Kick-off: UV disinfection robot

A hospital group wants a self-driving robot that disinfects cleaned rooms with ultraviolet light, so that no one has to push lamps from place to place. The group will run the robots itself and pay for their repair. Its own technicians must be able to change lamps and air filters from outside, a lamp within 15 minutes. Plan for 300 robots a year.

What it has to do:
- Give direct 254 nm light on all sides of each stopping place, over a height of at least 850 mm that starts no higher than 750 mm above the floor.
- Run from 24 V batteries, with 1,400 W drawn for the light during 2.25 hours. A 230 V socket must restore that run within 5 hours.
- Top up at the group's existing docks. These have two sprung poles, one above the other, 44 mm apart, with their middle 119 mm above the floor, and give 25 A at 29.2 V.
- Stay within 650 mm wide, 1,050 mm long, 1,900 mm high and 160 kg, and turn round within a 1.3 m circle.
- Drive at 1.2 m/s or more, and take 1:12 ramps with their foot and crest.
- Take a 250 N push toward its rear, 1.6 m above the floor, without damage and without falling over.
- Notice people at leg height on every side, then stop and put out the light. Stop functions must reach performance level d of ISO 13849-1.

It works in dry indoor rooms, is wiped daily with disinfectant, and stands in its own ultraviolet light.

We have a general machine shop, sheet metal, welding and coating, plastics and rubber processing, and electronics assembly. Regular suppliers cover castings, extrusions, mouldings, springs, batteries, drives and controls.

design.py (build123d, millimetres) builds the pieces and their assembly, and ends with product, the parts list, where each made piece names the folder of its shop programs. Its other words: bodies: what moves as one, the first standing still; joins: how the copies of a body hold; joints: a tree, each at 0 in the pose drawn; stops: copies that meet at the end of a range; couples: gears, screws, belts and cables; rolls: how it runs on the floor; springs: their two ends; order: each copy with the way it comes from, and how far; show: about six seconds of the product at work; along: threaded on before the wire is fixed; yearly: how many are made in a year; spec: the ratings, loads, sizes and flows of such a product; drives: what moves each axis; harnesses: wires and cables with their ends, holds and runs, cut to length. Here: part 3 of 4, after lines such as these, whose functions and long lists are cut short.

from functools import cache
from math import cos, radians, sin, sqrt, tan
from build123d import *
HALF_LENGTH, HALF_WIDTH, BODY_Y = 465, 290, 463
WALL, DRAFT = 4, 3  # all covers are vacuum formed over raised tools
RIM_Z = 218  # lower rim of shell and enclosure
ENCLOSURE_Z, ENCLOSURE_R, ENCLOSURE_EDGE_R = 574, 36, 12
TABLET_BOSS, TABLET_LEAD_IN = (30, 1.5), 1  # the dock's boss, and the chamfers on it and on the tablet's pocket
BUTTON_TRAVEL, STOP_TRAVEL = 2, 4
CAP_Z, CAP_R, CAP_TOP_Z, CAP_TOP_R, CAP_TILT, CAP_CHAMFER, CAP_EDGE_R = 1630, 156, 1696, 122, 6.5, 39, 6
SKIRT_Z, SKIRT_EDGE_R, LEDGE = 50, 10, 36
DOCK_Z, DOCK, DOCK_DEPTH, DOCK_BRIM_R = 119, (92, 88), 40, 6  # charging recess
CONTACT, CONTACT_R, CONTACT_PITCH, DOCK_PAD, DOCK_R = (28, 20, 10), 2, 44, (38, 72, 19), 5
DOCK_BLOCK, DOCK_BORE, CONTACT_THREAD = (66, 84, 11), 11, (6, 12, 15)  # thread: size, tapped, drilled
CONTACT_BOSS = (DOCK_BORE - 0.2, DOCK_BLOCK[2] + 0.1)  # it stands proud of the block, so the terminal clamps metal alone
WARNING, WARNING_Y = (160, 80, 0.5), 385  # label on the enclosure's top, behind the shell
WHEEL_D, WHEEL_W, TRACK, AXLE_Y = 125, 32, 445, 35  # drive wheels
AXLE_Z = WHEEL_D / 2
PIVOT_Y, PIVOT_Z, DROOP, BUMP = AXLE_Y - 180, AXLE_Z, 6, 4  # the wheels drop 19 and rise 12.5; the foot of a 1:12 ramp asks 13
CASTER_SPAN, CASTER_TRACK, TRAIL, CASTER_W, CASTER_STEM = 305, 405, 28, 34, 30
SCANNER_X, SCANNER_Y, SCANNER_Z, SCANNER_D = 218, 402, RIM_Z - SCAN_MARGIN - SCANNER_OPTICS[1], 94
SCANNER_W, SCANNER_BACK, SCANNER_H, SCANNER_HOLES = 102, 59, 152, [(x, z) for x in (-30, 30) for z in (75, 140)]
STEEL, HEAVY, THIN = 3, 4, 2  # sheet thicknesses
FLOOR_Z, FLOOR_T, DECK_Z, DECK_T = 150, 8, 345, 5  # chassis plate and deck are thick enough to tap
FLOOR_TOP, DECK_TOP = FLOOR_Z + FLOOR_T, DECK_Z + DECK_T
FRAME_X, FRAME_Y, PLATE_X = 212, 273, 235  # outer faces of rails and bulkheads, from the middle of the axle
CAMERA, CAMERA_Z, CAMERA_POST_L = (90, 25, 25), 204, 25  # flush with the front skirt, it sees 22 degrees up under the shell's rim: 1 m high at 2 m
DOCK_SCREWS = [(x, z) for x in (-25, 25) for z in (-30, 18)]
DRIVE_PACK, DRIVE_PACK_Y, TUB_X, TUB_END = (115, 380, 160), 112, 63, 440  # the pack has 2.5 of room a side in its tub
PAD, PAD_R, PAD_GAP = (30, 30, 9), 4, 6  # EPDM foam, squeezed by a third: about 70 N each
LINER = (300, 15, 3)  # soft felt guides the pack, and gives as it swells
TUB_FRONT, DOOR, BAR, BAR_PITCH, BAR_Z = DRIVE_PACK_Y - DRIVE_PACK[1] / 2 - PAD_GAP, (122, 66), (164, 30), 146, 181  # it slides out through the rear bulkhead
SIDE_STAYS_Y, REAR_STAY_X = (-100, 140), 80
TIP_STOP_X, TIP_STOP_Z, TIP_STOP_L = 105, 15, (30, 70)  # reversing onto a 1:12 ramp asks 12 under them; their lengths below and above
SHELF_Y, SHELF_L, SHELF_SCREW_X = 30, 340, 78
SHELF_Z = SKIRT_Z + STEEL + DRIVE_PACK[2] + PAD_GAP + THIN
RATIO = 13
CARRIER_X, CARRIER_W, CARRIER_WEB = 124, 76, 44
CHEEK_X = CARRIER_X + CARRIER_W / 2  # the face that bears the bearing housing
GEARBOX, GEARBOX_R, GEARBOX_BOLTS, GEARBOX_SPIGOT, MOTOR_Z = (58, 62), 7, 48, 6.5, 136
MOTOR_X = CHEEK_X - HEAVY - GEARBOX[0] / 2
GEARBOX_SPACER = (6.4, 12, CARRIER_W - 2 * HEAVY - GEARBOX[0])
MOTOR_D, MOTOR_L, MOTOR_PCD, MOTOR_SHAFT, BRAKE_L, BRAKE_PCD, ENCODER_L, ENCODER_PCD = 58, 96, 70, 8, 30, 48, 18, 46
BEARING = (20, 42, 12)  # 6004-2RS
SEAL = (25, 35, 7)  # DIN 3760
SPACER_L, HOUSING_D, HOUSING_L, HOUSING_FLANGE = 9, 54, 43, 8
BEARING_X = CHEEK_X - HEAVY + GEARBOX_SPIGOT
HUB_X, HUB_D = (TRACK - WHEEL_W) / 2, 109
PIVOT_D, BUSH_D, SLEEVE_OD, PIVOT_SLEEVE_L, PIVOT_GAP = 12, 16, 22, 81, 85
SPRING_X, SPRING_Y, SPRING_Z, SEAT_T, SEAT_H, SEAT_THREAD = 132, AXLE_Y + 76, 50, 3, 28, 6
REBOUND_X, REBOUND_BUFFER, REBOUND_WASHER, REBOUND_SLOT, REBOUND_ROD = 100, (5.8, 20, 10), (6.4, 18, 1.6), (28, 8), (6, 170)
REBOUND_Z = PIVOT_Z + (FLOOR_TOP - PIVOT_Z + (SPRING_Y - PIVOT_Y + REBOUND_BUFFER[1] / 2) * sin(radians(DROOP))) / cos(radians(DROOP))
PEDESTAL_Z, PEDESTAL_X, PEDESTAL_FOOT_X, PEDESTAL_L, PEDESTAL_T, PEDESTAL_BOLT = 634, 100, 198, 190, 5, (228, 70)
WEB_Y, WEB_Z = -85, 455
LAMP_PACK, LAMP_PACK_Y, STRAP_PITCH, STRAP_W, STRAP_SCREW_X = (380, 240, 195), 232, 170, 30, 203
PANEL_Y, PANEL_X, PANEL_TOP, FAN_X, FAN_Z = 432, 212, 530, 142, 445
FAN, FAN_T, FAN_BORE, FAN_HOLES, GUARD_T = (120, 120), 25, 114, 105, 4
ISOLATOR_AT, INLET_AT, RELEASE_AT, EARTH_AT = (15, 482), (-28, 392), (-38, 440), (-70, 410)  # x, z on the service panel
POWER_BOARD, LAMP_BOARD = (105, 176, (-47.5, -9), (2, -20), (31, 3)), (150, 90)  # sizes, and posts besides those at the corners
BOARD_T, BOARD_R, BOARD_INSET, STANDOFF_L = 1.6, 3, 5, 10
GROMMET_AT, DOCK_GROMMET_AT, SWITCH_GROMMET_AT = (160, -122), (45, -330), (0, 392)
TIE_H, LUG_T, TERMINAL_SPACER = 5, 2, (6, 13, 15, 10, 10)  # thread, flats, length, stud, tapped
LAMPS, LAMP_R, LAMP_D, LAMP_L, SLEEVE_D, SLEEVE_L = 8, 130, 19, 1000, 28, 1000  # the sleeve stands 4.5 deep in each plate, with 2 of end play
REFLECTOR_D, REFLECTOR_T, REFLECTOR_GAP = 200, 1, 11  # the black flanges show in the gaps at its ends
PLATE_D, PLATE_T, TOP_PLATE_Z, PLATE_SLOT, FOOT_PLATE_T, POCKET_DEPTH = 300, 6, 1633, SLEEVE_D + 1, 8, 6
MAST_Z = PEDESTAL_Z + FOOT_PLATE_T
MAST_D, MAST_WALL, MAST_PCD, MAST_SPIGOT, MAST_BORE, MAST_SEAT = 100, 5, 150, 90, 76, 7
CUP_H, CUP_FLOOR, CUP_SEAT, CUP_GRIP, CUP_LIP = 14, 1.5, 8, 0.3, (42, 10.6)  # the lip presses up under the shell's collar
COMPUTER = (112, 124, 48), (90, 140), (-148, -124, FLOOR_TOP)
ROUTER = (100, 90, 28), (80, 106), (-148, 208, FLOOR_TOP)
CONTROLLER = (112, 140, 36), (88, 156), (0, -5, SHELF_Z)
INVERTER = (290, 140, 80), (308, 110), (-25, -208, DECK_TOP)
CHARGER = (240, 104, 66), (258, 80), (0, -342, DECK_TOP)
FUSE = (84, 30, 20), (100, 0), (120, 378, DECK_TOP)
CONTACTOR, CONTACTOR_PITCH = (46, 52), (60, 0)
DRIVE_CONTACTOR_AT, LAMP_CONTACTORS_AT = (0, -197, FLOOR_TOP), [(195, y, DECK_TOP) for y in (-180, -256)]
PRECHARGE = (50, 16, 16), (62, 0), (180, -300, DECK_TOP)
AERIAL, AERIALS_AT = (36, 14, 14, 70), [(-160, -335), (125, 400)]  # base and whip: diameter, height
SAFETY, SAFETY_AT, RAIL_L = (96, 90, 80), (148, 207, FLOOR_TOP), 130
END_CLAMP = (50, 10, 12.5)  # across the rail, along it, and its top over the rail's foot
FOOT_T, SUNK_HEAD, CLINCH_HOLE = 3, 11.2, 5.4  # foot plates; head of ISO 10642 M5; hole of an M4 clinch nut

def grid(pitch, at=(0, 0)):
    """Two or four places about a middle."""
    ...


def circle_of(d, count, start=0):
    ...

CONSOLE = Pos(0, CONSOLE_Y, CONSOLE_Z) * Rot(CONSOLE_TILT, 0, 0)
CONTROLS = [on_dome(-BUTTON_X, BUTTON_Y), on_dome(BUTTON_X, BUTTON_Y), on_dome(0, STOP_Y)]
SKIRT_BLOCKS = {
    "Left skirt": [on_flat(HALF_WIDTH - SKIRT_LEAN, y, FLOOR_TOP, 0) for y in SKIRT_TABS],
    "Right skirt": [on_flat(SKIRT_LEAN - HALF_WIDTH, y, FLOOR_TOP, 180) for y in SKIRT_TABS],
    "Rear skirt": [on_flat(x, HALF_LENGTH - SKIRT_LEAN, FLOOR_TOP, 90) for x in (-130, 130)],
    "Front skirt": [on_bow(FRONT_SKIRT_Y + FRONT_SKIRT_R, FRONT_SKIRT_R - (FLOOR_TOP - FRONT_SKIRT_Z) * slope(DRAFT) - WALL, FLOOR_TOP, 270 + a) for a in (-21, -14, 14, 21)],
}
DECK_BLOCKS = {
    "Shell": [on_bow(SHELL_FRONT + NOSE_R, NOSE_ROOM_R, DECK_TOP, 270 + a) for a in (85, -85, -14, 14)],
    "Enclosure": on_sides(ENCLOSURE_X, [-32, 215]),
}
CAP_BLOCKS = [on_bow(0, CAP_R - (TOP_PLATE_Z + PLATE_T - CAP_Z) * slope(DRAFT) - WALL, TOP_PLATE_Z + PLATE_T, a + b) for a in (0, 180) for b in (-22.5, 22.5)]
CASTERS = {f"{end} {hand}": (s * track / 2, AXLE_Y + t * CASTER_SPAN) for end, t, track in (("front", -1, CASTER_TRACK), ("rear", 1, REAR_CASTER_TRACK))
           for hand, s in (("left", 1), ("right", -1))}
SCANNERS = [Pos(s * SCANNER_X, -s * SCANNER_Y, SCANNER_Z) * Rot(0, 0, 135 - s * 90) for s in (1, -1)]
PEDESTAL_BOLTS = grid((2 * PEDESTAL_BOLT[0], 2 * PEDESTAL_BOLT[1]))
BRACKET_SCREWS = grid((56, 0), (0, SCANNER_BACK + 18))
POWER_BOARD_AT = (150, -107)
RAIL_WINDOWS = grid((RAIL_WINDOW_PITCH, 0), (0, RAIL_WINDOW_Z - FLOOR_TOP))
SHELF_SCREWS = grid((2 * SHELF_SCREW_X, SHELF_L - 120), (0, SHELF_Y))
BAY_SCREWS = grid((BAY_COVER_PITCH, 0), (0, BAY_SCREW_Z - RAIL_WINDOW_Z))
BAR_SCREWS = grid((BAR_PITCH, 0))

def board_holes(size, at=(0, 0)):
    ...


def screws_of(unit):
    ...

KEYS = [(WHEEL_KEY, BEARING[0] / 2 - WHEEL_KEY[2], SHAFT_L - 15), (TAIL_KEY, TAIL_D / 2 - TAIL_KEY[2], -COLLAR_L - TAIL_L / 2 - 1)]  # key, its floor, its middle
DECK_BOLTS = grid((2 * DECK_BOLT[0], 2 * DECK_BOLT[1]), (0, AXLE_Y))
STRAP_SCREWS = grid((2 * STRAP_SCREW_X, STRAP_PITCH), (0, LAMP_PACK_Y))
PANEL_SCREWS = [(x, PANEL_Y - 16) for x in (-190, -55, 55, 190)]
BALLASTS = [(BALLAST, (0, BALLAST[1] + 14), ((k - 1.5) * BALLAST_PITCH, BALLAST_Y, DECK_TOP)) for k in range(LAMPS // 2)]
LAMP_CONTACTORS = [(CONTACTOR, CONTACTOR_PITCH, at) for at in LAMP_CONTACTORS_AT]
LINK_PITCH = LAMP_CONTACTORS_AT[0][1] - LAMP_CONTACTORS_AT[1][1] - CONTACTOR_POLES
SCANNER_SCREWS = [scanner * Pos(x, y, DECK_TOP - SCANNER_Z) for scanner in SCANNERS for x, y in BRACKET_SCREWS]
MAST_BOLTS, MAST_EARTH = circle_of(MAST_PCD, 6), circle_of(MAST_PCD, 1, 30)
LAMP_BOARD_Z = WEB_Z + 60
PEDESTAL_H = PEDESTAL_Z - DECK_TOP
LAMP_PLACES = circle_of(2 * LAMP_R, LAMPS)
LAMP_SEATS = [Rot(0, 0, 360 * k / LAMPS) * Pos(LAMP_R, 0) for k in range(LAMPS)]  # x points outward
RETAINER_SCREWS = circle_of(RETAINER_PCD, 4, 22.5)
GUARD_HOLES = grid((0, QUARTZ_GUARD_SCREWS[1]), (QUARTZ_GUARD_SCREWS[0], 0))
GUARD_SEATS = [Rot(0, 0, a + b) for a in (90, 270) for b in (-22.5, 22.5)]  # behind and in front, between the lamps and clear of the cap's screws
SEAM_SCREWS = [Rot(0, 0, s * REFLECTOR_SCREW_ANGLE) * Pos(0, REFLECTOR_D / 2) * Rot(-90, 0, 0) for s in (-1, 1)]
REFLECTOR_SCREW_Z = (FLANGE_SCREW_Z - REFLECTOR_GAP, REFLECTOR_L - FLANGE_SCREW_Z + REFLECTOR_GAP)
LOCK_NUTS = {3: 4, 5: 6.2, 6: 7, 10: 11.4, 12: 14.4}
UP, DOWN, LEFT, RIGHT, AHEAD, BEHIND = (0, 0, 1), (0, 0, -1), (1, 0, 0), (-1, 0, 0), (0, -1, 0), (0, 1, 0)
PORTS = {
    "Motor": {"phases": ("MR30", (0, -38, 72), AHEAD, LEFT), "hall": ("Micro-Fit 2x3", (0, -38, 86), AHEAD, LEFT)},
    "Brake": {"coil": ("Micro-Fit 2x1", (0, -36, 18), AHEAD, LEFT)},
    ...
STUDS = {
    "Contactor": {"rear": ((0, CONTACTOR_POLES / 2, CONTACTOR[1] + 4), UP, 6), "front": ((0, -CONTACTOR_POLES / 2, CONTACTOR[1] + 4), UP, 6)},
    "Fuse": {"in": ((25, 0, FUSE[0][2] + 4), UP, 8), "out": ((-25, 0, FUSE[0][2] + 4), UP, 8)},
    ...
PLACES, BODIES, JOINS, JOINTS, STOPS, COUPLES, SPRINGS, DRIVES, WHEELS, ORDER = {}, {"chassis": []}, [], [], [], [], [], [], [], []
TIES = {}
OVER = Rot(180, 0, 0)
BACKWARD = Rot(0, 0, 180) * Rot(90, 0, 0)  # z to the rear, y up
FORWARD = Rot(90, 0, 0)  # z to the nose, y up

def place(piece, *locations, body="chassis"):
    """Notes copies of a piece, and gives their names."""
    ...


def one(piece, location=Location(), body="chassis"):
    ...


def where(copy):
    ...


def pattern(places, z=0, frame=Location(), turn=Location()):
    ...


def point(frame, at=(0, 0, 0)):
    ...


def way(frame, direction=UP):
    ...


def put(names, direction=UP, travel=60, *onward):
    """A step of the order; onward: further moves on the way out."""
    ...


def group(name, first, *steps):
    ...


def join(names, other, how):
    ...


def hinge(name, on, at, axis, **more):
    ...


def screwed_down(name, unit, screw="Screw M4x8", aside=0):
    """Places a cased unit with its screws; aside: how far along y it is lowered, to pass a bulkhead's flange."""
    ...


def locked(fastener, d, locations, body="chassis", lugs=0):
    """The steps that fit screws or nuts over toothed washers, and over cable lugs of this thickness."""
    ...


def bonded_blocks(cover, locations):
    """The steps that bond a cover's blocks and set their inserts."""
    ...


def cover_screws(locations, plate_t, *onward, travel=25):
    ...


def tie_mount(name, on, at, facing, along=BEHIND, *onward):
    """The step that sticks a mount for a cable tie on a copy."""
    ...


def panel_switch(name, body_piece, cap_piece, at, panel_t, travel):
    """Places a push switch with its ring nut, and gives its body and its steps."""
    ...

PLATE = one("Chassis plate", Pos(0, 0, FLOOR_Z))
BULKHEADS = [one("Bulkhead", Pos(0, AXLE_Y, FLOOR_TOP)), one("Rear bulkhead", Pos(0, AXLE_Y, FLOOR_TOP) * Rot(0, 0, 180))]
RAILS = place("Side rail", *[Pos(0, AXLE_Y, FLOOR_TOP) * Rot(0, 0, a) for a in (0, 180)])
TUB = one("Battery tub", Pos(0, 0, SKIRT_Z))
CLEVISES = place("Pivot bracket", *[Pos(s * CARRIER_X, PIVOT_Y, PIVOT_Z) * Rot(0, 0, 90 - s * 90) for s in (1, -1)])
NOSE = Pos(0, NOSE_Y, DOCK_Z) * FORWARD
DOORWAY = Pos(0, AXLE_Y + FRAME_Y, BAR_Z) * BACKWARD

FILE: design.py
def weld_chassis():
    nose = one("Nose plate", NOSE * Pos(0, 0, -STEEL))
    deck_nuts = place("Weld nut M8", *pattern(DECK_BOLTS, DECK_Z - STEEL, turn=OVER))
    rail_nuts = place("Weld nut M8", *pattern(PEDESTAL_BOLTS[::-1], DECK_Z - STEEL, turn=OVER))
    bar_nuts = place("Clinch nut M4", *pattern(BAR_SCREWS, -STEEL, DOORWAY, OVER))
    stays = place("Skirt stay", *[Pos(s * HALF_WIDTH, y) * Rot(0, 0, 90 - s * 90) for s in (1, -1) for y in SIDE_STAYS_Y],
                  *pattern(grid((2 * REAR_STAY_X, 0), (0, HALF_LENGTH)), turn=Rot(0, 0, 90)))
    stays += place("Tip stop", *pattern(grid((2 * TIP_STOP_X, 0), (0, HALF_LENGTH)), turn=Rot(0, 0, 90)))
    join([*BULKHEADS, *RAILS, TUB, *CLEVISES, *stays, nose], PLATE, "weld")
    join(bar_nuts, BULKHEADS[1], "press")  # self-clinching
    for k, wall in enumerate(BULKHEADS):
        join([*RAILS, *deck_nuts[k::2]], wall, "weld")
        join(rail_nuts[2 * k:2 * k + 2], RAILS[k], "weld")
    ORDER.extend([{"put": [PLATE]}, put(CLEVISES + stays, DOWN), put(TUB, DOWN, 100), put(nose, AHEAD),
                  put(BULKHEADS), put(bar_nuts, AHEAD, 20), put(deck_nuts, DOWN, 20), put(RAILS[0], LEFT), put(RAILS[1], RIGHT),
                  put(rail_nuts[:2], DOWN, 10, (80, 0, 0)), put(rail_nuts[2:], DOWN, 10, (-80, 0, 0))])


def fit_caster(name, x, y):
    swivel, roll = f"{name} swivel", f"{name} caster"
    stem, fork = one("Caster stem", Pos(x, y)), one("Caster fork", Pos(x, y), swivel)
    wheel = one("Caster wheel", Pos(x, y + TRAIL, AXLE_Z) * Rot(0, 90, 0), roll)
    top = FLOOR_TOP + STEEL
    hinge(swivel, "chassis", [x, y, 135], UP)
    hinge(roll, swivel, [x, y + TRAIL, AXLE_Z], LEFT)
    WHEELS.append([roll, wheel])
    ORDER.extend([put([stem, fork, wheel], DOWN), put(one("Washer M12", Pos(x, y, top)), UP, 30), put(one("Lock nut M12", Pos(x, y, top + 2.5)), UP, 30)])


def fit_drive(hand, s):
    """Wheel, spindle, gearbox, motor, brake and encoder on their sprung carrier; s is 1 on the left and -1 on the right."""
    arm, wheel, rotor = f"{hand} carrier", f"{hand} wheel", f"{hand} rotor"
    out, inward = (s, 0, 0), (-s, 0, 0)

    def axle(x):
        return Pos(s * x, AXLE_Y, AXLE_Z) * Rot(0, s * 90, 0)

    def pivot(x):
        return Pos(s * (CARRIER_X + x), PIVOT_Y, PIVOT_Z) * Rot(0, s * 90, 0)

    # the spindle
    seats = [axle(BEARING_X + BEARING[2] + SPACER_L), axle(BEARING_X)]
    housing, seal = one("Bearing housing", axle(CHEEK_X), arm), one("Shaft seal", axle(CHEEK_X + HOUSING_L - SEAL[2]), arm)
    outers, inners = place("Bearing outer ring", *seats, body=arm), place("Bearing inner ring", *seats, body=wheel)
    outer_spacer = one("Outer spacer", axle(BEARING_X + BEARING[2]), arm)
    spacer, seal_track = place("Inner spacer", axle(BEARING_X + BEARING[2]), axle(HUB_X - SPACER_L), body=wheel)
    shaft = one("Wheel shaft", axle(BEARING_X), wheel)
    keys = [one(piece, axle(BEARING_X) * Pos(floor, 0, z), wheel) for piece, (_, floor, z) in zip(("Wheel key", "Gearbox key"), KEYS)]
    join([seal, *outers], housing, "press")  # the outer rings are a push fit, shut in by shoulder and spigot
    join(inners + keys, shaft, "press")  # k6 and N9; the hub's screw clamps the inner rings against the collar
    ORDER.append(group(f"{hand} spindle", housing, put([outers[0], inners[0]], inward), put([outer_spacer, spacer], inward), put([outers[1], inners[1]], inward),
                       put(shaft, inward, 90), put(seal, out), put(seal_track, out), put(keys, way(axle(0), LEFT), 8)))

    # the gearmotor
    cross, top = Pos(s * MOTOR_X, AXLE_Y, AXLE_Z), Pos(s * MOTOR_X, AXLE_Y, MOTOR_Z)
    tail, cap = top * Pos(0, 0, MOTOR_L), top * Pos(0, 0, MOTOR_L + BRAKE_L)
    gearbox, output, pinion = one("Gearbox", cross * Rot(0, 0, 90 - s * 90), arm), one("Gearbox output", axle(MOTOR_X), wheel), one("Gearbox input", cross, rotor)
    stator, magnet = one("Motor", top, arm), one("Rotor", top, rotor)
    brake = [one("Brake", tail, arm), one("Brake disc", tail * Pos(0, 0, 3.2), rotor)]
    encoder = [one("Encoder", cap, arm), one("Code disc", cap * Pos(0, 0, 4.5), rotor)]
    join([brake[1], encoder[1]], magnet, "press")  # both sit on the shaft's flat, and the brake disc floats along it

    # the carrier, its spring and its stops
    cheeks = place("Carrier cheek", *[Pos(s * (CARRIER_X + k * (CARRIER_W - HEAVY) / 2) - HEAVY / 2, AXLE_Y, AXLE_Z) for k in (1, -1)], body=arm)
    bridge, sleeve = one("Carrier bridge", Pos(s * CARRIER_X, AXLE_Y, AXLE_Z), arm), one("Pivot sleeve", pivot(-PIVOT_SLEEVE_L / 2), arm)
    bushes = place("Pivot bush", pivot(PIVOT_SLEEVE_L / 2), pivot(-PIVOT_SLEEVE_L / 2) * OVER, body=arm)
    hub, tread = one("Wheel hub", axle(HUB_X), wheel), one("Tread", axle(HUB_X), wheel)
    shelf, roof = Pos(s * SPRING_X, SPRING_Y, SPRING_Z), Pos(s * SPRING_X, SPRING_Y, FLOOR_Z) * OVER
    lower, upper, spring = one("Spring seat", shelf, arm), one("Spring seat", roof), one("Spring", shelf * Pos(0, 0, SEAT_T))
    stop = Pos(s * REBOUND_X, SPRING_Y, REBOUND_Z)  # a rod from the shelf passes the plate, and lands its buffer on it
    bump, rebound = one("Bump buffer", roof * Pos(0, 0, SEAT_H)), one("Rebound buffer", stop, arm)
    head = stop * Pos(0, 0, REBOUND_BUFFER[2] + REBOUND_WASHER[2])
    washer, nut, rod = one("Wide washer M6", stop * Pos(0, 0, REBOUND_BUFFER[2]), arm), one("Lock nut M6", head, arm), one("Rebound rod", head * Pos(0, 0, LOCK_NUTS[6] + 3), arm)
    bolts, inner = grid((GEARBOX_BOLTS, GEARBOX_BOLTS)), axle(CHEEK_X - CARRIER_W)
    props = place("Gearbox spacer", *pattern(bolts, HEAVY, inner), body=arm)  # both cheeks share the moment of the overhung wheel
    join(cheeks, bridge, "weld")
    join(cheeks, sleeve, "weld")
    join(bushes, sleeve, "press")
    join(rebound, rod, "press")
    join(tread, hub, "overmould")
    ORDER.extend([
        group(f"{hand} tyre", hub, {"put": [tread], "in_place": "poured"}),
        group(f"{hand} drive", bridge, put(cheeks[0], out), put(cheeks[1], inward), put(sleeve, out, 100), put(bushes[0], out), put(bushes[1], inward),
              put([gearbox, output, pinion], inward, GEARBOX_SPIGOT + 1, (0, 0, 120)), put(f"@{hand} spindle", out),
              put(place("Screw M6x25", *pattern(bolts, HOUSING_FLANGE, axle(CHEEK_X)), body=arm), out),
              put(props[:2], way(inner, RIGHT), 30), put(props[2:], way(inner, LEFT), 30), put(place("Screw M6x25", *pattern(bolts, 0, inner, OVER), body=arm), inward),
              put(f"@{hand} tyre", out), put(one("Hub washer", axle(HUB_X + WHEEL_W), wheel), out), *locked("Screw M6x16", 6, [axle(HUB_X + WHEEL_W + 3)], wheel),
              put([stator, magnet]), put(place("Screw M4x14", *pattern(circle_of(MOTOR_PCD, 4, 45), 6, top), body=arm), UP, 110),
              put(brake), put(place("Screw M3x35", *pattern(circle_of(BRAKE_PCD, 3, 90), 0, cap), body=arm)),
              put(encoder), put(place("Screw M3x8", *pattern(circle_of(ENCODER_PCD, 2), FOOT_T, cap), body=arm)),
              put(lower), put(one("Screw M6x16", shelf * Pos(0, 0, -HEAVY) * OVER, arm), DOWN), put(spring)),
        put(upper, DOWN), put(one("Screw M6x20", Pos(s * SPRING_X, SPRING_Y, FLOOR_TOP))), put(bump, DOWN),
        put(f"@{hand} drive", DOWN, 250), put(one("Lock nut M10", pivot(-PIVOT_GAP / 2 - HEAVY) * OVER), DOWN), put(one("Pivot screw", pivot(-PIVOT_GAP / 2)), out, 120),
        group(f"{hand} rebound rod", rod, put(rebound, UP, 30), put(washer, UP, 30), put(nut, UP, 30)), put(f"@{hand} rebound rod", UP, 170),
        put(one("Flange nut M6", Pos(s * REBOUND_X, SPRING_Y, SPRING_Z - HEAVY) * OVER, arm), DOWN, 20)])
    hinge(arm, "chassis", point(pivot(0)), LEFT, range=[-DROOP, BUMP])
    hinge(wheel, arm, point(axle(BEARING_X + BEARING[2])), LEFT)
    hinge(rotor, arm, point(top), UP)
    STOPS.extend([{"joint": arm, "at": BUMP, "between": [lower, bump]}, {"joint": arm, "at": -DROOP, "between": [rebound, PLATE]}])
    SPRINGS.append({"copy": spring, "from": ["chassis", point(roof, (0, 0, SEAT_T))], "to": [arm, point(shelf, (0, 0, SEAT_T))]})
    COUPLES.append({"follows": rotor, "drive": wheel, "ratio": s * RATIO, "between": [pinion, output], "unit": True})
    # 0.8 N m at 3000 rpm and 1.6 N m peak, through 13:1 at 90%: 231 rpm, or 1.5 m/s
    DRIVES.append({"joint": wheel, "by": [stator, magnet], "rated": 9.3, "peak": 18.5, "speed": 1380, "brake": True})
    WHEELS.append([wheel, tread])


def fit_board(piece, size, frame):
    holes, direction = board_holes(size), way(frame)
    copy = one(piece, frame * Pos(0, 0, STANDOFF_L))
    ORDER.extend([put(place("Standoff", *pattern(holes, 0, frame)), direction, 30), put(copy, direction, 40),
                  put(place("Screw M3x8", *pattern(holes, STANDOFF_L + BOARD_T, frame)), direction, 30)])


def fit_platform_electrics():
    screwed_down("Contactor", (CONTACTOR, CONTACTOR_PITCH, DRIVE_CONTACTOR_AT), aside=24)
    clamp = one("Battery clamp", Pos(0, SHELF_Y, FLOOR_TOP))
    nuts = place("Clinch nut M4", *pattern(screws_of(CONTROLLER), SHELF_Z - THIN, turn=OVER))
    pad = one("Battery pad", Pos(0, TUB_FRONT + 2 * PAD[1], SHELF_Z - THIN) * OVER)  # the pack's chamfer runs in under it
    join(nuts, clamp, "press")  # self-clinching
    join(pad, clamp, "glue")
    ORDER.extend([group("clamp", clamp, put([*nuts, pad], DOWN)), put("@clamp", UP, 200), put(place("Button screw M5x8", *pattern(SHELF_SCREWS, FLOOR_TOP + THIN)))])
    screwed_down("Motor controller", CONTROLLER)
    screwed_down("Computer", COMPUTER, aside=10)
    screwed_down("Router", ROUTER, aside=-12)
    rail, safety = one("DIN rail", Pos(*SAFETY_AT)), one("Safety controller", Pos(*SAFETY_AT))
    join(safety, rail, "snap")
    ORDER.extend([put(rail), put(place("Screw M4x8", *pattern(grid((0, RAIL_L - 18), SAFETY_AT), FLOOR_TOP + 1))), put(safety)])
    for s in (-1, 1):
        end_clamp = one("End clamp", Pos(*SAFETY_AT) * Pos(0, s * (SAFETY[1] + END_CLAMP[1]) / 2))
        join(end_clamp, rail, "clamp")
        ORDER.append(put(end_clamp, (0, s, 0), 22, (0, 0, 100), (0, -s * 40, 100)))
    fit_board("Power board", POWER_BOARD, Pos(*POWER_BOARD_AT, FLOOR_TOP))


def fit_drive_battery():
    bar = one("Battery bar", DOORWAY)
    stop, pad = place("Battery pad", Pos(0, TUB_FRONT, FLOOR_Z - PAD[1]) * BACKWARD, DOORWAY * OVER)
    liners = place("Tub liner", *[Plane((s * (TUB_X - STEEL), DRIVE_PACK_Y, FLOOR_Z - LINER[1]), x_dir=BEHIND, z_dir=(-s, 0, 0)).location for s in (1, -1)])
    join([stop, *liners], TUB, "glue")
    join(pad, bar, "glue")
    ORDER.extend([put(stop, BEHIND), put(liners, BEHIND, 500), put(one("Drive battery", Pos(0, DRIVE_PACK_Y, SKIRT_Z + STEEL)), BEHIND, 560), group("bar", bar, put(pad, AHEAD)), put("@bar", BEHIND),
                  put(place("Screw M4x14", *pattern(BAR_SCREWS, STEEL, DOORWAY)), BEHIND)])


def fit_nose():
    poles, behind, posts = grid((0, CONTACT_PITCH)), NOSE * Pos(0, 0, -STEEL), grid((45, 0), (0, CAMERA_Z - DOCK_Z))
    terminals = pattern(poles, -CONTACT_BOSS[1] + DOCK_BLOCK[2], NOSE, OVER)
    lugs = [at * Pos(0, 0, TERMINAL_SPACER[2] + LUG_T) for at in terminals]
    ORDER.extend([group("charging block", one("Charging block", NOSE), put(place("Charging contact", *pattern(poles, DOCK_BLOCK[2], NOSE)), AHEAD),
                        put(place("Terminal spacer", *terminals), BEHIND, 30)),  # brass on copper, without threadlocker
                  put("@charging block", AHEAD), put(place("Screw M4x14", *pattern(DOCK_SCREWS, 0, behind, OVER)), BEHIND, 30), *locked("Contact screw", 6, lugs),
                  put(one("Floor grommet", Pos(*DOCK_GROMMET_AT, FLOOR_Z))), put(one("Camera grommet", behind * Pos(0, CAMERA_Z - DOCK_Z)), AHEAD),
                  group("camera", one("Depth camera", NOSE * Pos(0, CAMERA_Z - DOCK_Z, CAMERA_POST_L)), put(place("Camera post", *pattern(posts, CAMERA_POST_L, NOSE, OVER)), BEHIND)),
                  put("@camera", AHEAD), put(place("Screw M3x8", *pattern(posts, 0, behind, OVER)), BEHIND, 30)])


def fit_deck():
    deck, grommets = one("Deck", Pos(0, 0, DECK_Z)), [one("Grommet", Pos(*GROMMET_AT, DECK_Z)), one("Small grommet", Pos(*SWITCH_GROMMET_AT, DECK_Z))]
    nuts = place("Clinch nut M6", *pattern(STRAP_SCREWS, DECK_Z, turn=OVER))
    aerials = place("Aerial", *[Pos(*at, DECK_Z) * Rot(0, 0, a) for at, a in zip(AERIALS_AT, (0, 180))])
    join(nuts, deck, "press")  # self-clinching
    join(aerials, deck, "glue")
    ORDER.extend([group("deck", deck, put(nuts + aerials, DOWN), put(grommets)), put("@deck"), put(place("Button screw M8x16", *pattern(DECK_BOLTS, DECK_TOP))),
                  put(place("Scanner bracket", *SCANNERS), DOWN, 30), put(place("Sunk screw M5x16", *SCANNER_SCREWS))])
    for at in SCANNERS:
        ORDER.extend([put(place("Lock nut M5", *pattern(BRACKET_SCREWS, DECK_Z - SCANNER_Z - STEEL, at, OVER)), DOWN, 130, way(at, (0, -250, 0))), put(one("Scanner", at), way(at, AHEAD), 100),
                      put(place("Screw M5x10", *pattern(SCANNER_HOLES, SCANNER_BACK + STEEL, at * BACKWARD)), way(at, BEHIND), 20, way(at, (-250, 0, 0)))])


def on_panel(x, z, outside=True):
    return Pos(x, PANEL_Y + THIN * outside, z) * BACKWARD


EARTH = on_panel(*EARTH_AT, False) * OVER


def fit_service_panel():
    panel = one("Service panel")
    stud = one("Earth stud", on_panel(*EARTH_AT) * OVER)
    join(stud, panel, "press")  # self-clinching
    steps = [put(stud, BEHIND), *locked("Nut M5", 5, [EARTH], lugs=LUG_T)]
    for hand, s in (("left", 1), ("right", -1)):
        inside, outside, name = on_panel(s * FAN_X, FAN_Z, False) * OVER, on_panel(s * FAN_X, FAN_Z), f"{hand} fan"
        fan = [one("Fan", inside), one("Impeller", inside, name)]
        hinge(name, "chassis", point(inside, (0, 0, 12)), AHEAD)
        DRIVES.append({"joint": name, "by": fan, "rated": 0.008, "peak": 0.012, "speed": 14400, "brake": False})
        steps.append(put(fan, AHEAD))
        for guard, at in (("Fan filter", outside), ("Finger guard", inside * Pos(0, 0, FAN_T))):
            steps += [put(one(guard, at), way(at)), put(place("Button screw M4x16", *pattern(grid((FAN_HOLES, FAN_HOLES)), GUARD_T, at)), way(at))]
    at = on_panel(*ISOLATOR_AT, False)
    isolator = [one("Isolator", at), one("Isolator knob", at, "isolator")]
    hinge("isolator", "chassis", point(at), BEHIND, holds_by=isolator)  # it turns all round, off and on at each quarter
    steps += [put(isolator, AHEAD), put(place("Screw M4x8", *pattern(grid((52, 52)), THIN, at)), BEHIND),
              put(one("Mains inlet", on_panel(*INLET_AT)), BEHIND), put(place("Screw M3x10", *pattern(grid((40, 0)), FOOT_T, on_panel(*INLET_AT))), BEHIND),
              put(place("Lock nut M3", *pattern(grid((40, 0)), 0, on_panel(*INLET_AT, False), OVER)), AHEAD, 20),
              *panel_switch("brake release", "Release switch", "Release cap", on_panel(*RELEASE_AT), THIN, BUTTON_TRAVEL)[1]]
    ORDER.extend([put(panel), put(place("Button screw M5x8", *pattern(PANEL_SCREWS, DECK_TOP + THIN))), *steps])

def fit_lamp_supply():
    for ballast in BALLASTS:
        screwed_down("Ballast", ballast)
    screwed_down("Inverter", INVERTER, "Button screw M5x8")
    screwed_down("Charger", CHARGER, "Button screw M5x8")
    first, _ = (screwed_down("Contactor", unit) for unit in LAMP_CONTACTORS)
    ORDER.append(put(one("Contactor link", where(first) * Pos(*STUDS["Contactor"]["front"][0]) * Pos(0, -LINK_PITCH / 2))))
    screwed_down("Precharge resistor", PRECHARGE)
    screwed_down("Fuse", FUSE)
    tray = Pos(0, LAMP_PACK_Y, DECK_TOP)
    ORDER.extend([put(one("Battery tray", tray), UP, 200), put(one("Lamp battery", tray * Pos(0, 0, THIN)), UP, 200)])
    for k, at in enumerate(pattern(grid((0, STRAP_PITCH)), THIN, tray)):
        strap, pads = one("Battery strap", at), place("Battery pad", *pattern(grid((LAMP_PACK[0] - PAD[0] - 10, 0)), LAMP_PACK[2] + PAD_GAP - PAD[2], at))
        join(pads, strap, "glue")
        ORDER.extend([group(f"strap {k + 1}", strap, put(pads, DOWN)), put(f"@strap {k + 1}", UP, 220)])
    ORDER.extend([put(place("Screw M6x16", *pattern(STRAP_SCREWS, DECK_TOP + 2 * THIN))), tie_mount("lamp charge", "Deck-1", (156, -10, DECK_TOP), UP),
                  tie_mount("drive charge", "Inverter-1", (INVERTER[2][0] + INVERTER[0][0] / 2, -245, 368), LEFT)])


WEB = Pos(0, WEB_Y + HEAVY, DECK_TOP) * FORWARD


def raise_mast():
    """Pedestal and mast are TIG welded apart, and bolted together through the foot plate."""
    pedestal, web = one("Pedestal", Pos(0, 0, DECK_TOP)), one("Pedestal web", WEB)
    tube = one("Mast tube", Pos(0, 0, MAST_Z + MAST_SEAT))
    foot, head = place("Mast flange", Pos(0, 0, MAST_Z), Pos(0, 0, TOP_PLATE_Z) * Rot(0, 180, 0))
    join(web, pedestal, "weld")
    join([foot, head], tube, "weld")
    ORDER.extend([group("mast", tube, put(foot, DOWN), put(head)),
                  group("tower", pedestal, put(web, AHEAD), put(one("Foot plate", Pos(0, 0, PEDESTAL_Z))), put("@mast"),
                        put(place("Screw M8x25", *pattern(MAST_BOLTS, PEDESTAL_Z - PEDESTAL_T, turn=OVER)), DOWN),
                        *locked("Earth screw", 5, pattern(MAST_EARTH, PEDESTAL_Z - PEDESTAL_T, turn=OVER), lugs=LUG_T),
                        tie_mount("mast earth", pedestal, *on_leg(1, 50, 530, -1), (PEDESTAL_X - PEDESTAL_FOOT_X, 0, PEDESTAL_H - PEDESTAL_T), (0, 150, 0))),
                  put("@tower", UP, 220), put(place("Screw M8x25", *pattern(PEDESTAL_BOLTS, DECK_TOP + PEDESTAL_T)))])
    fit_board("Lamp board", LAMP_BOARD, WEB * Pos(0, LAMP_BOARD_Z - DECK_TOP, HEAVY))


def close_bay():
    for rail in RAILS:
        covers = pattern(RAIL_WINDOWS, FRAME_X, where(rail) * Plane.YZ.location)
        screws = [screw for at in covers for screw in pattern(BAY_SCREWS, THIN, at)]
        ORDER.extend([put(place("Bay cover", *covers), way(covers[0])), put(place("Button screw M3x6", *screws), way(covers[0]))])


def fit_covers():
    enclosure, shell = one("Enclosure"), one("Shell")
    controls = [step for switch in (("start button", "Button body", "Green cap", CONTROLS[0], WALL + 0.1, BUTTON_TRAVEL),
                                    ("reset button", "Button body", "Dark cap", CONTROLS[1], WALL + 0.1, BUTTON_TRAVEL),
                                    ("stop button", "Stop switch", "Stop knob", CONTROLS[2], WALL + 0.1, STOP_TRAVEL)) for step in panel_switch(*switch)[1]]
    dock, tablet = one("Tablet dock", CONSOLE), [one("Tablet", CONSOLE), one("Screen", CONSOLE)]
    keeper = one("Tablet plate", CONSOLE * Pos(0, 0, TABLET_BOSS[1]))
    join(keeper, tablet[0], "glue")
    join(keeper, dock, "magnet")
    label = one("Warning label", Pos(0, WARNING_Y, ENCLOSURE_Z))  # against pushing the tower sideways
    join(label, enclosure, "glue")
    ORDER.extend([group("enclosure", enclosure, *bonded_blocks(enclosure, DECK_BLOCKS["Enclosure"]), put(label)), put("@enclosure", BEHIND, 58, (0, 0, 20), (0, 620, 0)),
                  *(cover_screws(DECK_BLOCKS["Enclosure"][k::2], DECK_T, (s * 100, 0, 0), travel=DECK_Z - RIM_Z + 20) for k, s in enumerate((1, -1))),
                  group("shell", shell, *bonded_blocks(shell, DECK_BLOCKS["Shell"]), *controls, put(dock, way(CONSOLE)),
                        put(one("Ring nut", CONSOLE * Pos(0, 0, -WALL) * OVER), way(CONSOLE, DOWN), 30),
                        *(tie_mount(f"console {k}", shell, point(CONSOLE, (x, y, -WALL)), way(CONSOLE, DOWN), way(CONSOLE, along))
                          for k, x, y, along in ((1, -45, 50, AHEAD), (2, -45, -20, AHEAD), (3, 50, -52, LEFT)))),
                  put("@shell", UP, 1450), cover_screws(DECK_BLOCKS["Shell"], DECK_T),
                  group("tablet", tablet, put(keeper, way(CONSOLE, DOWN))), put("@tablet", way(CONSOLE))])


def fit_lamps():
    low, top = MAST_Z - POCKET_DEPTH, TOP_PLATE_Z + PLATE_T
    reflector = Pos(0, 0, MAST_Z + REFLECTOR_GAP)
    ORDER.extend([put(one("Reflector", reflector), UP, 1000),
                  *(step for at in SEAM_SCREWS for step in locked("Button screw M4x8", 4, [reflector * Pos(0, 0, z) * at for z in REFLECTOR_SCREW_Z])),  # the teeth earth it to the mast
                  put(one("Lamp plate", Pos(0, 0, TOP_PLATE_Z))), put(place("Button screw M8x16", *pattern(MAST_BOLTS, top)))])
    hung = TOP_PLATE_Z - GEARBOX_SPACER[2]
    for k, seat in enumerate(GUARD_SEATS, 1):  # each comes in from outside, with its spacers standing on it
        guard, outward = one("Quartz guard", Pos(0, 0, TOP_PLATE_Z) * seat), way(seat, (200, 0, 0))
        ORDER.extend([group(f"quartz guard {k}", guard, put(place("Gearbox spacer", *pattern(GUARD_HOLES, hung, seat)), UP, 30)), put(f"@quartz guard {k}", DOWN, 20, outward),
                      put(place("Screw M6x20", *pattern(GUARD_HOLES, hung - HEAVY, seat, OVER)), DOWN, 90, outward)])
    lamps, plugs = place("Lamp", *pattern(LAMP_PLACES, low + CUP_SEAT)), place("Lamp socket", *pattern(LAMP_PLACES, low + CUP_SEAT + LAMP_L))
    JOINS.extend([plug, lamp, "press"] for plug, lamp in zip(plugs, lamps))  # spring contacts grip the pins
    sleeves, rings = place("Quartz sleeve", *pattern(LAMP_PLACES, low + CUP_FLOOR)), place("Cushion ring", *[Pos(0, 0, top) * seat for seat in LAMP_SEATS])
    for k, (sleeve, ring, plug) in enumerate(zip(sleeves, rings, plugs), 1):
        join([sleeve, "Foot plate-1"], f"Foot cup-{k}", "press")  # the silicone grips all round, and parts by hand
        join([sleeve, plug], ring, "press")
    ORDER.extend([*(put([sleeve, lamp], UP, CUP_H + 1, way(seat, (80, 0, 0))) for sleeve, lamp, seat in zip(sleeves, lamps, LAMP_SEATS)),
                  put(rings),
                  group("retainer", one("Retainer", Pos(0, 0, top)), put(one("Gland", Pos(0, 0, top) * OVER), DOWN), put(one("Gland nut", Pos(0, 0, top + THIN)))),
                  put("@retainer"), put(place("Button screw M4x8", *pattern(RETAINER_SCREWS, top + THIN))), put(plugs)])


def close_up():
    cap = one("Cap", Pos(0, 0, CAP_Z))
    ORDER.extend([group("cap", cap, *bonded_blocks(cap, CAP_BLOCKS)), put("@cap", UP, 80), *(cover_screws([at], PLATE_T, [400 * v for v in way(at, LEFT)]) for at in CAP_BLOCKS)])
    for name, direction in (("Rear skirt", BEHIND), ("Front skirt", AHEAD), ("Left skirt", LEFT), ("Right skirt", RIGHT)):
        panel = one(name)
        ORDER.extend([group(name.lower(), panel, *bonded_blocks(panel, SKIRT_BLOCKS[name])), put(f"@{name.lower()}", direction, 120), cover_screws(SKIRT_BLOCKS[name], FLOOR_T)])


def on_leg(s, y, z, face=1):
    """A place on the outside (face 1) or inside (-1) of one of the pedestal's legs, and the way that it faces."""
    normal = Vector(s * (PEDESTAL_H - PEDESTAL_T), 0, PEDESTAL_FOOT_X - PEDESTAL_X).normalized()
    middle = Vector(s * PEDESTAL_FOOT_X - (z - DECK_TOP - PEDESTAL_T / 2) * normal.Z / normal.X, y, z)
    return middle + normal * face * PEDESTAL_T / 2, tuple(normal * face)


def platform_tie_mounts():
    left_rail = {"scanner 1": (-120, 285), "scanner 2": (30, 285), "link 1": (-50, 307), "link 2": (85, 307), "bus 1": (-172, 318), "bus 2": (-25, 329), "bus 3": (70, 329)}
    clamp, rear, controller_top = "Battery clamp-1", AXLE_Y + FRAME_Y, SHELF_Z + CONTROLLER[0][2]
    return [*(tie_mount(name, RAILS[0], (FRAME_X - STEEL, y, z), RIGHT) for name, (y, z) in left_rail.items()),
            *(tie_mount(f"front aerial {k}", RAILS[1], (STEEL - FRAME_X, y, 295), LEFT) for k, y in enumerate((-160, -25, 110), 1)),
            *(tie_mount(f"pack {k}", clamp, (TUB_X, y, 195), LEFT, BEHIND, (0, 0, 200)) for k, y in enumerate((185, 75, -25), 1)),
            *(tie_mount(f"brake {k}", "Motor controller-1", (x, -62, controller_top), UP, along) for k, x, along in ((1, 44, BEHIND), (2, -44, LEFT))),
            *(tie_mount(name, BULKHEADS[1], (x, rear - STEEL, z), AHEAD, LEFT, (0, -40, 0), (0, 0, 120)) for name, x, z in (("rear scanner", -30, 262), ("rear aerial", 0, 305))),
            tie_mount("front post", BULKHEADS[0], (0, AXLE_Y - FRAME_Y + STEEL, 262), BEHIND, LEFT, (0, 40, 0), (0, 0, 120)),
            tie_mount("front data", BULKHEADS[0], (0, AXLE_Y - FRAME_Y, 245), AHEAD, LEFT),
            tie_mount("shelf", clamp, (-35, 183, SHELF_Z), UP, LEFT), tie_mount("motion", clamp, (0, 150, SHELF_Z), UP), tie_mount("bus 0", clamp, (36, -126, SHELF_Z), UP, (-0.6, 0.8, 0)),
            tie_mount("lan", PLATE, (-185, 55, FLOOR_TOP), UP), tie_mount("camera tie", BULKHEADS[0], (-72, -272, FLOOR_TOP + STEEL), UP, (-0.8, 0.6, 0)),
            tie_mount("wake", BULKHEADS[1], (-32, rear, 275), BEHIND, UP), tie_mount("dock", BULKHEADS[0], (75, -280, FLOOR_TOP + STEEL), UP, (0.5, 0.87, 0))]


def module_tie_mounts():
    flank, top = LAMP_PACK[0] / 2 + THIN + 0.5, DECK_TOP + THIN + LAMP_PACK[2]
    on_legs = {"heavy 3": (1, -70, 450), "aux": (1, -60, 537), "mains 3": (-1, -70, 400), "charge": (-1, -50, 512), "rear 3": (-1, -60, 558)}
    steps = [tie_mount(name, "Pedestal-1", *on_leg(*at)) for name, at in on_legs.items()]
    for k, strap in ((1, "Battery strap-2"), (2, "Battery strap-1")):
        y = where(strap).position.Y
        steps += [tie_mount(f"heavy {k}", strap, (flank, y, 505), LEFT), tie_mount(f"mains {k}", strap, (-flank, y, 400), RIGHT)]
    return [*steps, tie_mount("rear 1", "Battery strap-2", (-65, LAMP_PACK_Y + STRAP_PITCH / 2, top + PAD_GAP + THIN), UP), tie_mount("rear 2", "Lamp battery-1", (-95, 185, top), UP),
            tie_mount("mains 0", "Deck-1", (-115, 385, DECK_TOP), UP, LEFT), tie_mount("mains 4", "Deck-1", (-215, -265, DECK_TOP), UP),
            tie_mount("coil lead", "Inverter-1", (INVERTER[2][0] + INVERTER[0][0] / 2, -205, 408), LEFT, (0, -0.6, -0.8)),
            tie_mount("ballasts", "Deck-1", (-156, -30, DECK_TOP), UP, BEHIND, (0, -85, 0), (0, 0, 300)), tie_mount("riser", "Pedestal web-1", (0, WEB_Y + HEAVY, 500), BEHIND, UP, (0, 165, 0), (0, 0, 80), (0, 100, 0))]


def terminal_nuts(units, *onward, lugs=1):
    """The steps that nut so many cable lugs down on each of these units' studs."""
    return [put(one(f"Flange nut M{d}", where(unit) * Plane(at, z_dir=axis).offset(lugs * LUG_T).location), way(where(unit), axis), 14, *onward)
            for unit in units for at, axis, d in STUDS[unit.rpartition("-")[0]].values()]


weld_chassis()
for caster, at in CASTERS.items():
    fit_caster(caster, *at)
fit_drive("left", 1)
fit_drive("right", -1)
fit_platform_electrics()
fit_drive_battery()
fit_nose()
ORDER += platform_tie_mounts() + terminal_nuts(["Contactor-1"], (0, 24, 30), (0, 0, 120))
fit_deck()
fit_service_panel()
fit_lamp_supply()
raise_mast()
ORDER += module_tie_mounts() + terminal_nuts(["Contactor-2", "Inverter-1", "Fuse-1", "Isolator-1", "Lamp battery-1"]) + terminal_nuts(["Contactor-3"], lugs=2)
ORDER += [put(one("Collar seal", Pos(0, 0, MAST_Z)), UP, 1010), put(place("Foot cup", *pattern(LAMP_PLACES, MAST_Z - POCKET_DEPTH)))]
close_bay()
fit_covers()
fit_lamps()
close_up()


# ================================================================ wiring
# Rails
#   VDOCK   nose contacts, 29.2 V 25 A: through F2 35 A and an ideal diode each to VBAT and VLAMP; both batteries fill in 8 h, and off the dock it is dead
#   VCORD   the charger's second output, 29.2 V 10 A: through F5 15 A to VBAT
#   VBAT    drive battery, 24 V 40 Ah, to the power board
#   VDRIVE  F1 35 A, through the drive contactor to the motor controller: 24 A at rated power. Its draw is limited to 30 A: peak torque up to 0.6 m/s
#   +24V    F3 5 A: computer, router, motor controller's logic, safety controller with brakes and contactors, and VSCAN: 3.4 A; VBASE in the lamp module
#   VSCAN   F4 2 A: both scanners, 0.7 A
#   LAMP+   lamp battery, 25.6 V 150 Ah, through the 80 A fuse, the isolator and two contactors in series to the inverter: 58 A, for 2.4 h
#   VAUX    the lamp battery's auxiliary port, 3 A: lamp board, fans, and 5 V 2 A for the tablet
#   AC_L    inverter, 230 V 5.8 A, to four twin ballasts; MAINS_L: inlet, 6 A, to the charger, which shares 40 A between the lamp battery and VCORD
#   PE      inlet, stud on the bare panel and deck, charger; inverter on that deck, ballasts, and on to the mast and its reflector
# The isolator is the main switch: its auxiliary contacts wake both batteries, whose outputs are dead while it is off.
# Drivers and inputs
#   motors: motor controller (Left and Right motor), with Hall sensors and encoders (Left and Right feedback)
#   scanners: stop signals to the safety controller, which picks their fields by the encoders' second outputs (Safe motion); scans to the computer
#   stop and reset: safety controller, which takes off the torque, drops the brakes and all three contactors, and checks their mirror contacts
#   brakes: fed by the safety controller alone, or from either battery by the release switch; the switch and a live mains cord both bar driving
#   lamps: the first contactor precharges the inverter at 1.2 A, and the second follows; the lamp board sounds its warning, then starts the inverter
#   start button, ballast faults and fans: lamp board; depth camera: computer; gyro: power board. CAN is terminated in the computer and the lamp battery.
BUS = ("+24V", "CANH", "GND", "CANL")
POWER_SOCKETS = {"J4": BUS, "J5": BUS, "J6": ("+24V", "CANH", "RELEASE", "GND", "CANL", None), "J7": ("+24V", "GND"),
                 "J8": ("+24V", "CANH", "VSCAN", "BRAKE_RUN", "GND", "CANL", "RELEASE", None)}
BRAKE_SOCKET = ("BRAKE", "BRAKE", "GND", "GND")
LAMP_SOCKETS = {"J1": ("VAUX", *BUS[1:]),
                "J2": ("STOP_A1", "STOP_B1", "RESET", "ENABLE_A", "MIRROR", "VBASE", "CANH", "STOP_A2", "STOP_B2", "CORD", "ENABLE_B", "RELEASE", "GND", "CANL"),
                "J3": ("STOP_A1", "STOP_B1", "RESET", "START", "+5V", "STOP_A2", "STOP_B2", "VBASE", "GND", "GND"),
                "J4": ("+24V", "+24V", "VEITHER", "FAN", "FAN", "RELEASE"),
                "J5": ("ENABLE_A", "ENABLE_B", "VBASE", "MIRROR_LINK", "VBASE", "GND", "GND", "MIRROR_LINK", "MIRROR", "CORD"),
                "J6": ("FAULT1", "FAULT2", "FAULT3", "FAULT4", "GND", "GND", "GND", "GND"), "J7": ("+24V", "REMOTE")}
COLOURS = {"red": ("+", "V", "LAMP+"), "black": ("GND", "LAMP-"), "yellow": ("CANH", "STOP"), "green": ("CANL",), "green-yellow": ("PE",),
           "brown": ("AC_L", "MAINS_L"), "blue": ("AC_N", "MAINS_N", "PHASE"), "white": ("",)}  # by the start of the net's name
LABEL = "a printed sleeve names its socket"
HARNESSES = []


def plug(copy, port):
    kind, at, out, row = PORTS[copy.rpartition("-")[0]][port]
    return {"on": copy, "by": kind, "at": point(where(copy), at), "out": way(where(copy), out), "row": way(where(copy), row), "keyed": LABEL}


def lug(copy, stud, out, under=0):
    """A ring on a stud; under: how many lugs lie beneath it."""
    at, axis, d = STUDS[copy.rpartition("-")[0]][stud]
    return {"on": copy, "by": f"ring M{d}", "at": point(where(copy), Vector(at) + Vector(axis) * under * LUG_T), "out": out, "row": way(where(copy), axis)}


def leads(copy, at, out, row):
    """Where a unit's own wires leave it, in its frame."""
    return {"on": copy, "by": "lead", "at": point(where(copy), at), "out": way(where(copy), out), "row": way(where(copy), row), "pitch": 2}


def coil_leads(contactor):
    """Two for the coil, then two for the mirror contact."""
    return leads(contactor, (-CONTACTOR[0] / 2, 0, 30), RIGHT, BEHIND)


def on_board(copy, *references):
    return {reference: {"board": copy, "ref": reference, "keyed": LABEL} for reference in references}


def tied(d, *names):
    """Cable ties round a bundle of diameter d, on these mounts."""
    return {name: {"tie": TIES[name], "at": point(where(TIES[name]), (0, 0, TIE_H + d / 2)), "along": way(where(TIES[name]), LEFT)} for name in names}


def wires(nets, start, end, size, amps, start_pins=range(1, 15), end_pins=range(1, 15)):
    return [[net, f"{start}.{a}", f"{end}.{b}", f"{size} {next(c for c in COLOURS if net.startswith(COLOURS[c]))}", 0.05 if net.startswith("CAN") else amps]
            for net, a, b in zip(nets, start_pins, end_pins)]


def harness(name, after, ends, holds, runs, conductors=(), **more):
    HARNESSES.append({"name": name, "after": after, "ends": ends, "holds": holds, "runs": runs, "wires": list(conductors), **more})


def covered(cover, *via):
    return {"via": list(via), "cover": cover}


def wire_drives():
    power, controller, safety, after = "Power board-1", "Motor controller-1", "Safety controller-1", TIES["dock"]
    harness("Battery lead", after, {"battery": plug("Drive battery-1", "power"), **on_board(power, "J1")}, tied(8, "pack 1", "pack 2", "pack 3"),
            [covered("sleeve", "battery", 255, (65, 352, 206), (102, 310, 210), (80, 255, 200), "pack 1", 112, "pack 2", 102, "pack 3"), ["pack 3", 130, (78, -80, 205), (98, -95, 222), "J1"]],
            wires(("GND", "VBAT"), "battery", "J1", "AWG12 silicone", 28))
    harness("Drive supply", after, {**on_board(power, "J2"), "in": lug("Contactor-1", "front", LEFT), "out": lug("Contactor-1", "rear", RIGHT), "controller": plug(controller, "power")}, {},
            [["J2", 150, (80, -175, 232), "in"], ["J2", 190, (85, -137, 250), (15, -125, 255), "controller"], ["controller", 150, (-25, -130, 250), (-50, -170, 228), "out"]],
            wires(["GND"], "J2", "controller", "AWG12 silicone", 24) + wires(["VDRIVE"], "J2", "in", "AWG12 silicone", 24, [2])
            + wires(["VMOTOR"], "controller", "out", "AWG12 silicone", 24, [2]))
    harness("Controller bus", after, {**on_board(power, "J4"), "controller": plug(controller, "bus")}, tied(4, "bus 0"),
            [covered("twisted", "J4", 245, (150, -172, 262), (70, -160, 262), "bus 0", 47, "controller")], wires(BUS, "J4", "controller", "AWG22", 0.2))
    for hand, s, k in (("left", 1, 1), ("right", -1, 2)):
        harness(f"{hand.title()} motor", after, {"controller": plug(controller, f"{hand} phases"), "motor": plug(f"Motor-{k}", "phases")}, {},
                [covered("twisted", "controller", 115, (s * 112, -58, 222), "motor")], wires([f"PHASE_{phase}{k}" for phase in "UVW"], "controller", "motor", "AWG16 silicone", 12))
        harness(f"{hand.title()} feedback", after, {"controller": plug(controller, f"{hand} signal"), "hall": plug(f"Motor-{k}", "hall"), "encoder": plug(f"Encoder-{k}", "signal")}, {},
                [covered("twisted", "controller", 110, (s * 118, -52, 240), "hall"), covered("twisted", "controller", 110, (s * 112, -48, 268), "encoder")],
                wires((f"+5V_E{k}", f"GND_E{k}", f"A{k}", f"B{k}"), "controller", "encoder", "AWG24 flex", 0.1)
                + wires((f"+5V_H{k}", f"GND_H{k}", *(f"HALL_{phase}{k}" for phase in "UVW")), "controller", "hall", "AWG24 flex", 0.05, range(5, 10)))
    harness("Brakes", after, {**on_board(power, "J10"), "left": plug("Brake-1", "coil"), "right": plug("Brake-2", "coil")}, tied(3, "brake 1", "brake 2"),
            [covered("twisted", "J10", 240, (150, -135, 250), (62, -105, 272), "brake 1", 115, (15, -44, 266), "brake 2", 145, (-125, -62, 258), "right"), covered("twisted", "brake 1", 150, (68, -40, 272), (115, -55, 258), "left")],
            wires(("BRAKE", "GND"), "J10", "left", "AWG22 flex", 0.35, (1, 3)) + wires(("BRAKE", "GND"), "J10", "right", "AWG22 flex", 0.35, (2, 4)))
    encoders = {f"encoder {k}": plug(f"Encoder-{k}", "safe") for k in (1, 2)}
    harness("Safe motion", after, {"safety": plug(safety, "motion"), "controller": plug(controller, "sto"), **encoders}, tied(5, "motion"),
            [covered("twisted", "safety", 120, (30, 188, 230), "motion", 80, "controller"), *(covered("twisted", "motion", 215, (s * 40, 112, 260), (s * 112, 128, 285), e) for s, e in zip((1, -1), encoders))],
            wires(("STO_A1", "STO_B1", "STO_A2", "STO_B2"), "safety", "controller", "AWG24 flex", 0.05)
            + [wire for k, e in enumerate(encoders, 1) for wire in wires((f"+5V_S{k}", f"GND_S{k}", f"SAFE_A{k}", f"SAFE_B{k}"), "safety", e, "AWG24 flex", 0.1, range(1 + 4 * k, 13))])


def wire_platform():
    power, safety, computer, router, after = "Power board-1", "Safety controller-1", "Computer-1", "Router-1", TIES["dock"]
    contacts = {pole: {"on": spacer, "by": "ring M6", "at": point(where(spacer), (0, 0, TERMINAL_SPACER[2])), "out": out, "row": BEHIND}
                for pole, spacer, out in (("plus", "Terminal spacer-1", LEFT), ("minus", "Terminal spacer-2", (0.8, 0, -0.6)))}
    harness("Charge lead", after, on_board(power, "J3") | contacts, tied(8, "dock"),
            [["J3", 135, (102, -225, 210), "dock"], ["dock", 170, (56, -318, 176), (49, -331, 140), (40, -355, 102), "plus"], ["dock", 150, (50, -316, 176), (42, -330, 140), (34, -348, 120), "minus"]],
            wires(["GND"], "J3", "minus", "AWG12 silicone", 25) + wires(["VDOCK"], "J3", "plus", "AWG12 silicone", 25, [2]))
    harness("Lamp charge lead", TIES["lamp charge"], {**on_board(power, "J9"), "battery": plug("Lamp battery-1", "dock")}, tied(8, "lamp charge"),
            [["J9", 305, (125, -150, 280), (154, -115, 340), (155, -90, 378), "lamp charge", 120, "battery"]], wires(("GND", "VLAMP"), "J9", "battery", "AWG12 silicone", 25))
    harness("Drive charge lead", TIES["drive charge"], {**on_board(power, "J11"), "charger": plug("Charger-1", "drive")}, tied(6, "drive charge"),
            [["J11", 314, (128, -95, 262), (154, -122, 340), (145, -165, 372), "drive charge", 115, (130, -295, 369), (143, -335, 370), "charger"]],
            wires(("GND", "VCORD"), "J11", "charger", "AWG16 silicone", 10))
    harness("Platform bus", after,
            {**on_board(power, "J5", "J7", "J8"), "computer": plug(computer, "bus"), "router": plug(router, "power"), "safety": plug(safety, "bus"), "coil": coil_leads("Contactor-1")},
            tied(5.5, "front post", "bus 1", "bus 2", "bus 3") | tied(3, "shelf"),
            [["J5", 160, (190, -140, 290), "bus 1"], covered("spiral", "bus 1", 250, (165, -224, 310), "front post"), covered("spiral", "front post", 240, (-160, -222, 225), "computer"),
             ["front post", 150, (-62, -215, 215), "coil"], ["bus 1", 149, "bus 2"], ["J7", 185, (188, -75, 300), "bus 2"], ["J8", 170, (186, -60, 295), "bus 2"],
             covered("spiral", "bus 2", 97, "bus 3"), covered("spiral", "bus 3", 195, (188, 120, 270), (180, 124, 205), "safety"),
             ["bus 3", 310, (150, 125, 318), (30, 183, 250), "shelf", 125, (-100, 183, 250), "router"]],
            wires(BUS, "J5", "computer", "AWG22", 1.1) + wires(POWER_SOCKETS["J8"][:-1], "J8", "safety", "AWG22", 1.3) + wires(("+24V", "GND"), "J7", "router", "AWG22", 0.3)
            + wires(("+DRIVE_COIL", "DRIVE_COIL", "+DRIVE_MIRROR", "DRIVE_MIRROR"), "safety", "coil", "AWG22", 0.15, range(8, 12)))
    for end, scanner, holds, run in (("front", "Scanner-1", tied(6.1, "scanner 1", "scanner 2"), [240, (135, -240, 280), "scanner 1", 151, "scanner 2", 150]),
                                     ("rear", "Scanner-2", tied(6.1, "rear scanner"), [145, (-115, 292, 266), "rear scanner", 150])):
        nets = ("VSCAN", "GND", *(f"{end.upper()}_{signal}" for signal in ("OSSD1", "OSSD2", "FIELD_A", "FIELD_B")))
        cores = [[net, str(pin), str(pin), colour, 0.35] for pin, (net, colour) in enumerate(zip(nets, ("brown", "white", "grey", "pink", "green", "yellow")), 1)]
        harness(f"{end.title()} scanner", scanner, {"scanner": plug(scanner, "system"), "safety": plug(safety, end)}, holds, [["scanner", *run, "safety"]],
                cables=[{"kind": "6x0.25 screened cable", "d": 6.1, "from": "scanner", "to": "safety", "cores": cores}])
    for name, step, kind, d, start, end, run in (
            ("Camera", after, "USB cable", 4, plug("Depth camera-1", "usb"), plug(computer, "usb"), [150, "camera tie", 90]),
            ("Ethernet", after, "Cat6", 5.5, plug(computer, "lan"), plug(router, "lan"), [105, "lan", 94]),
            ("Front scans", "Scanner-1", "Cat6", 5.5, plug("Scanner-1", "data"), plug(computer, "scanner"), [185, "front data", 200, (-115, -262, 210)]),
            ("Rear scans", "Scanner-2", "Cat6", 5.5, plug("Scanner-2", "data"), plug(router, "scanner"), [200, (-108, 300, 284), (-112, 240, 275)]),
            ("Front aerial lead", "@deck", "coax", 2.8, plug("Aerial-1", "coax"), plug(router, "front aerial"), [175, (-165, -238, 300), "front aerial 1", 138, "front aerial 2", 138, "front aerial 3", 135]),
            ("Rear aerial lead", "@deck", "coax", 2.8, plug("Aerial-2", "coax"), plug(router, "rear aerial"), [212, (120, 325, 300), (95, 290, 292), "rear aerial", 280, (-160, 262, 290)])):
        harness(name, step, {"from": start, "to": end}, tied(d, *(hold for hold in run if hold in TIES)), [["from", *run, "to"]], cables=[{"kind": kind, "d": d, "from": "from", "to": "to"}])
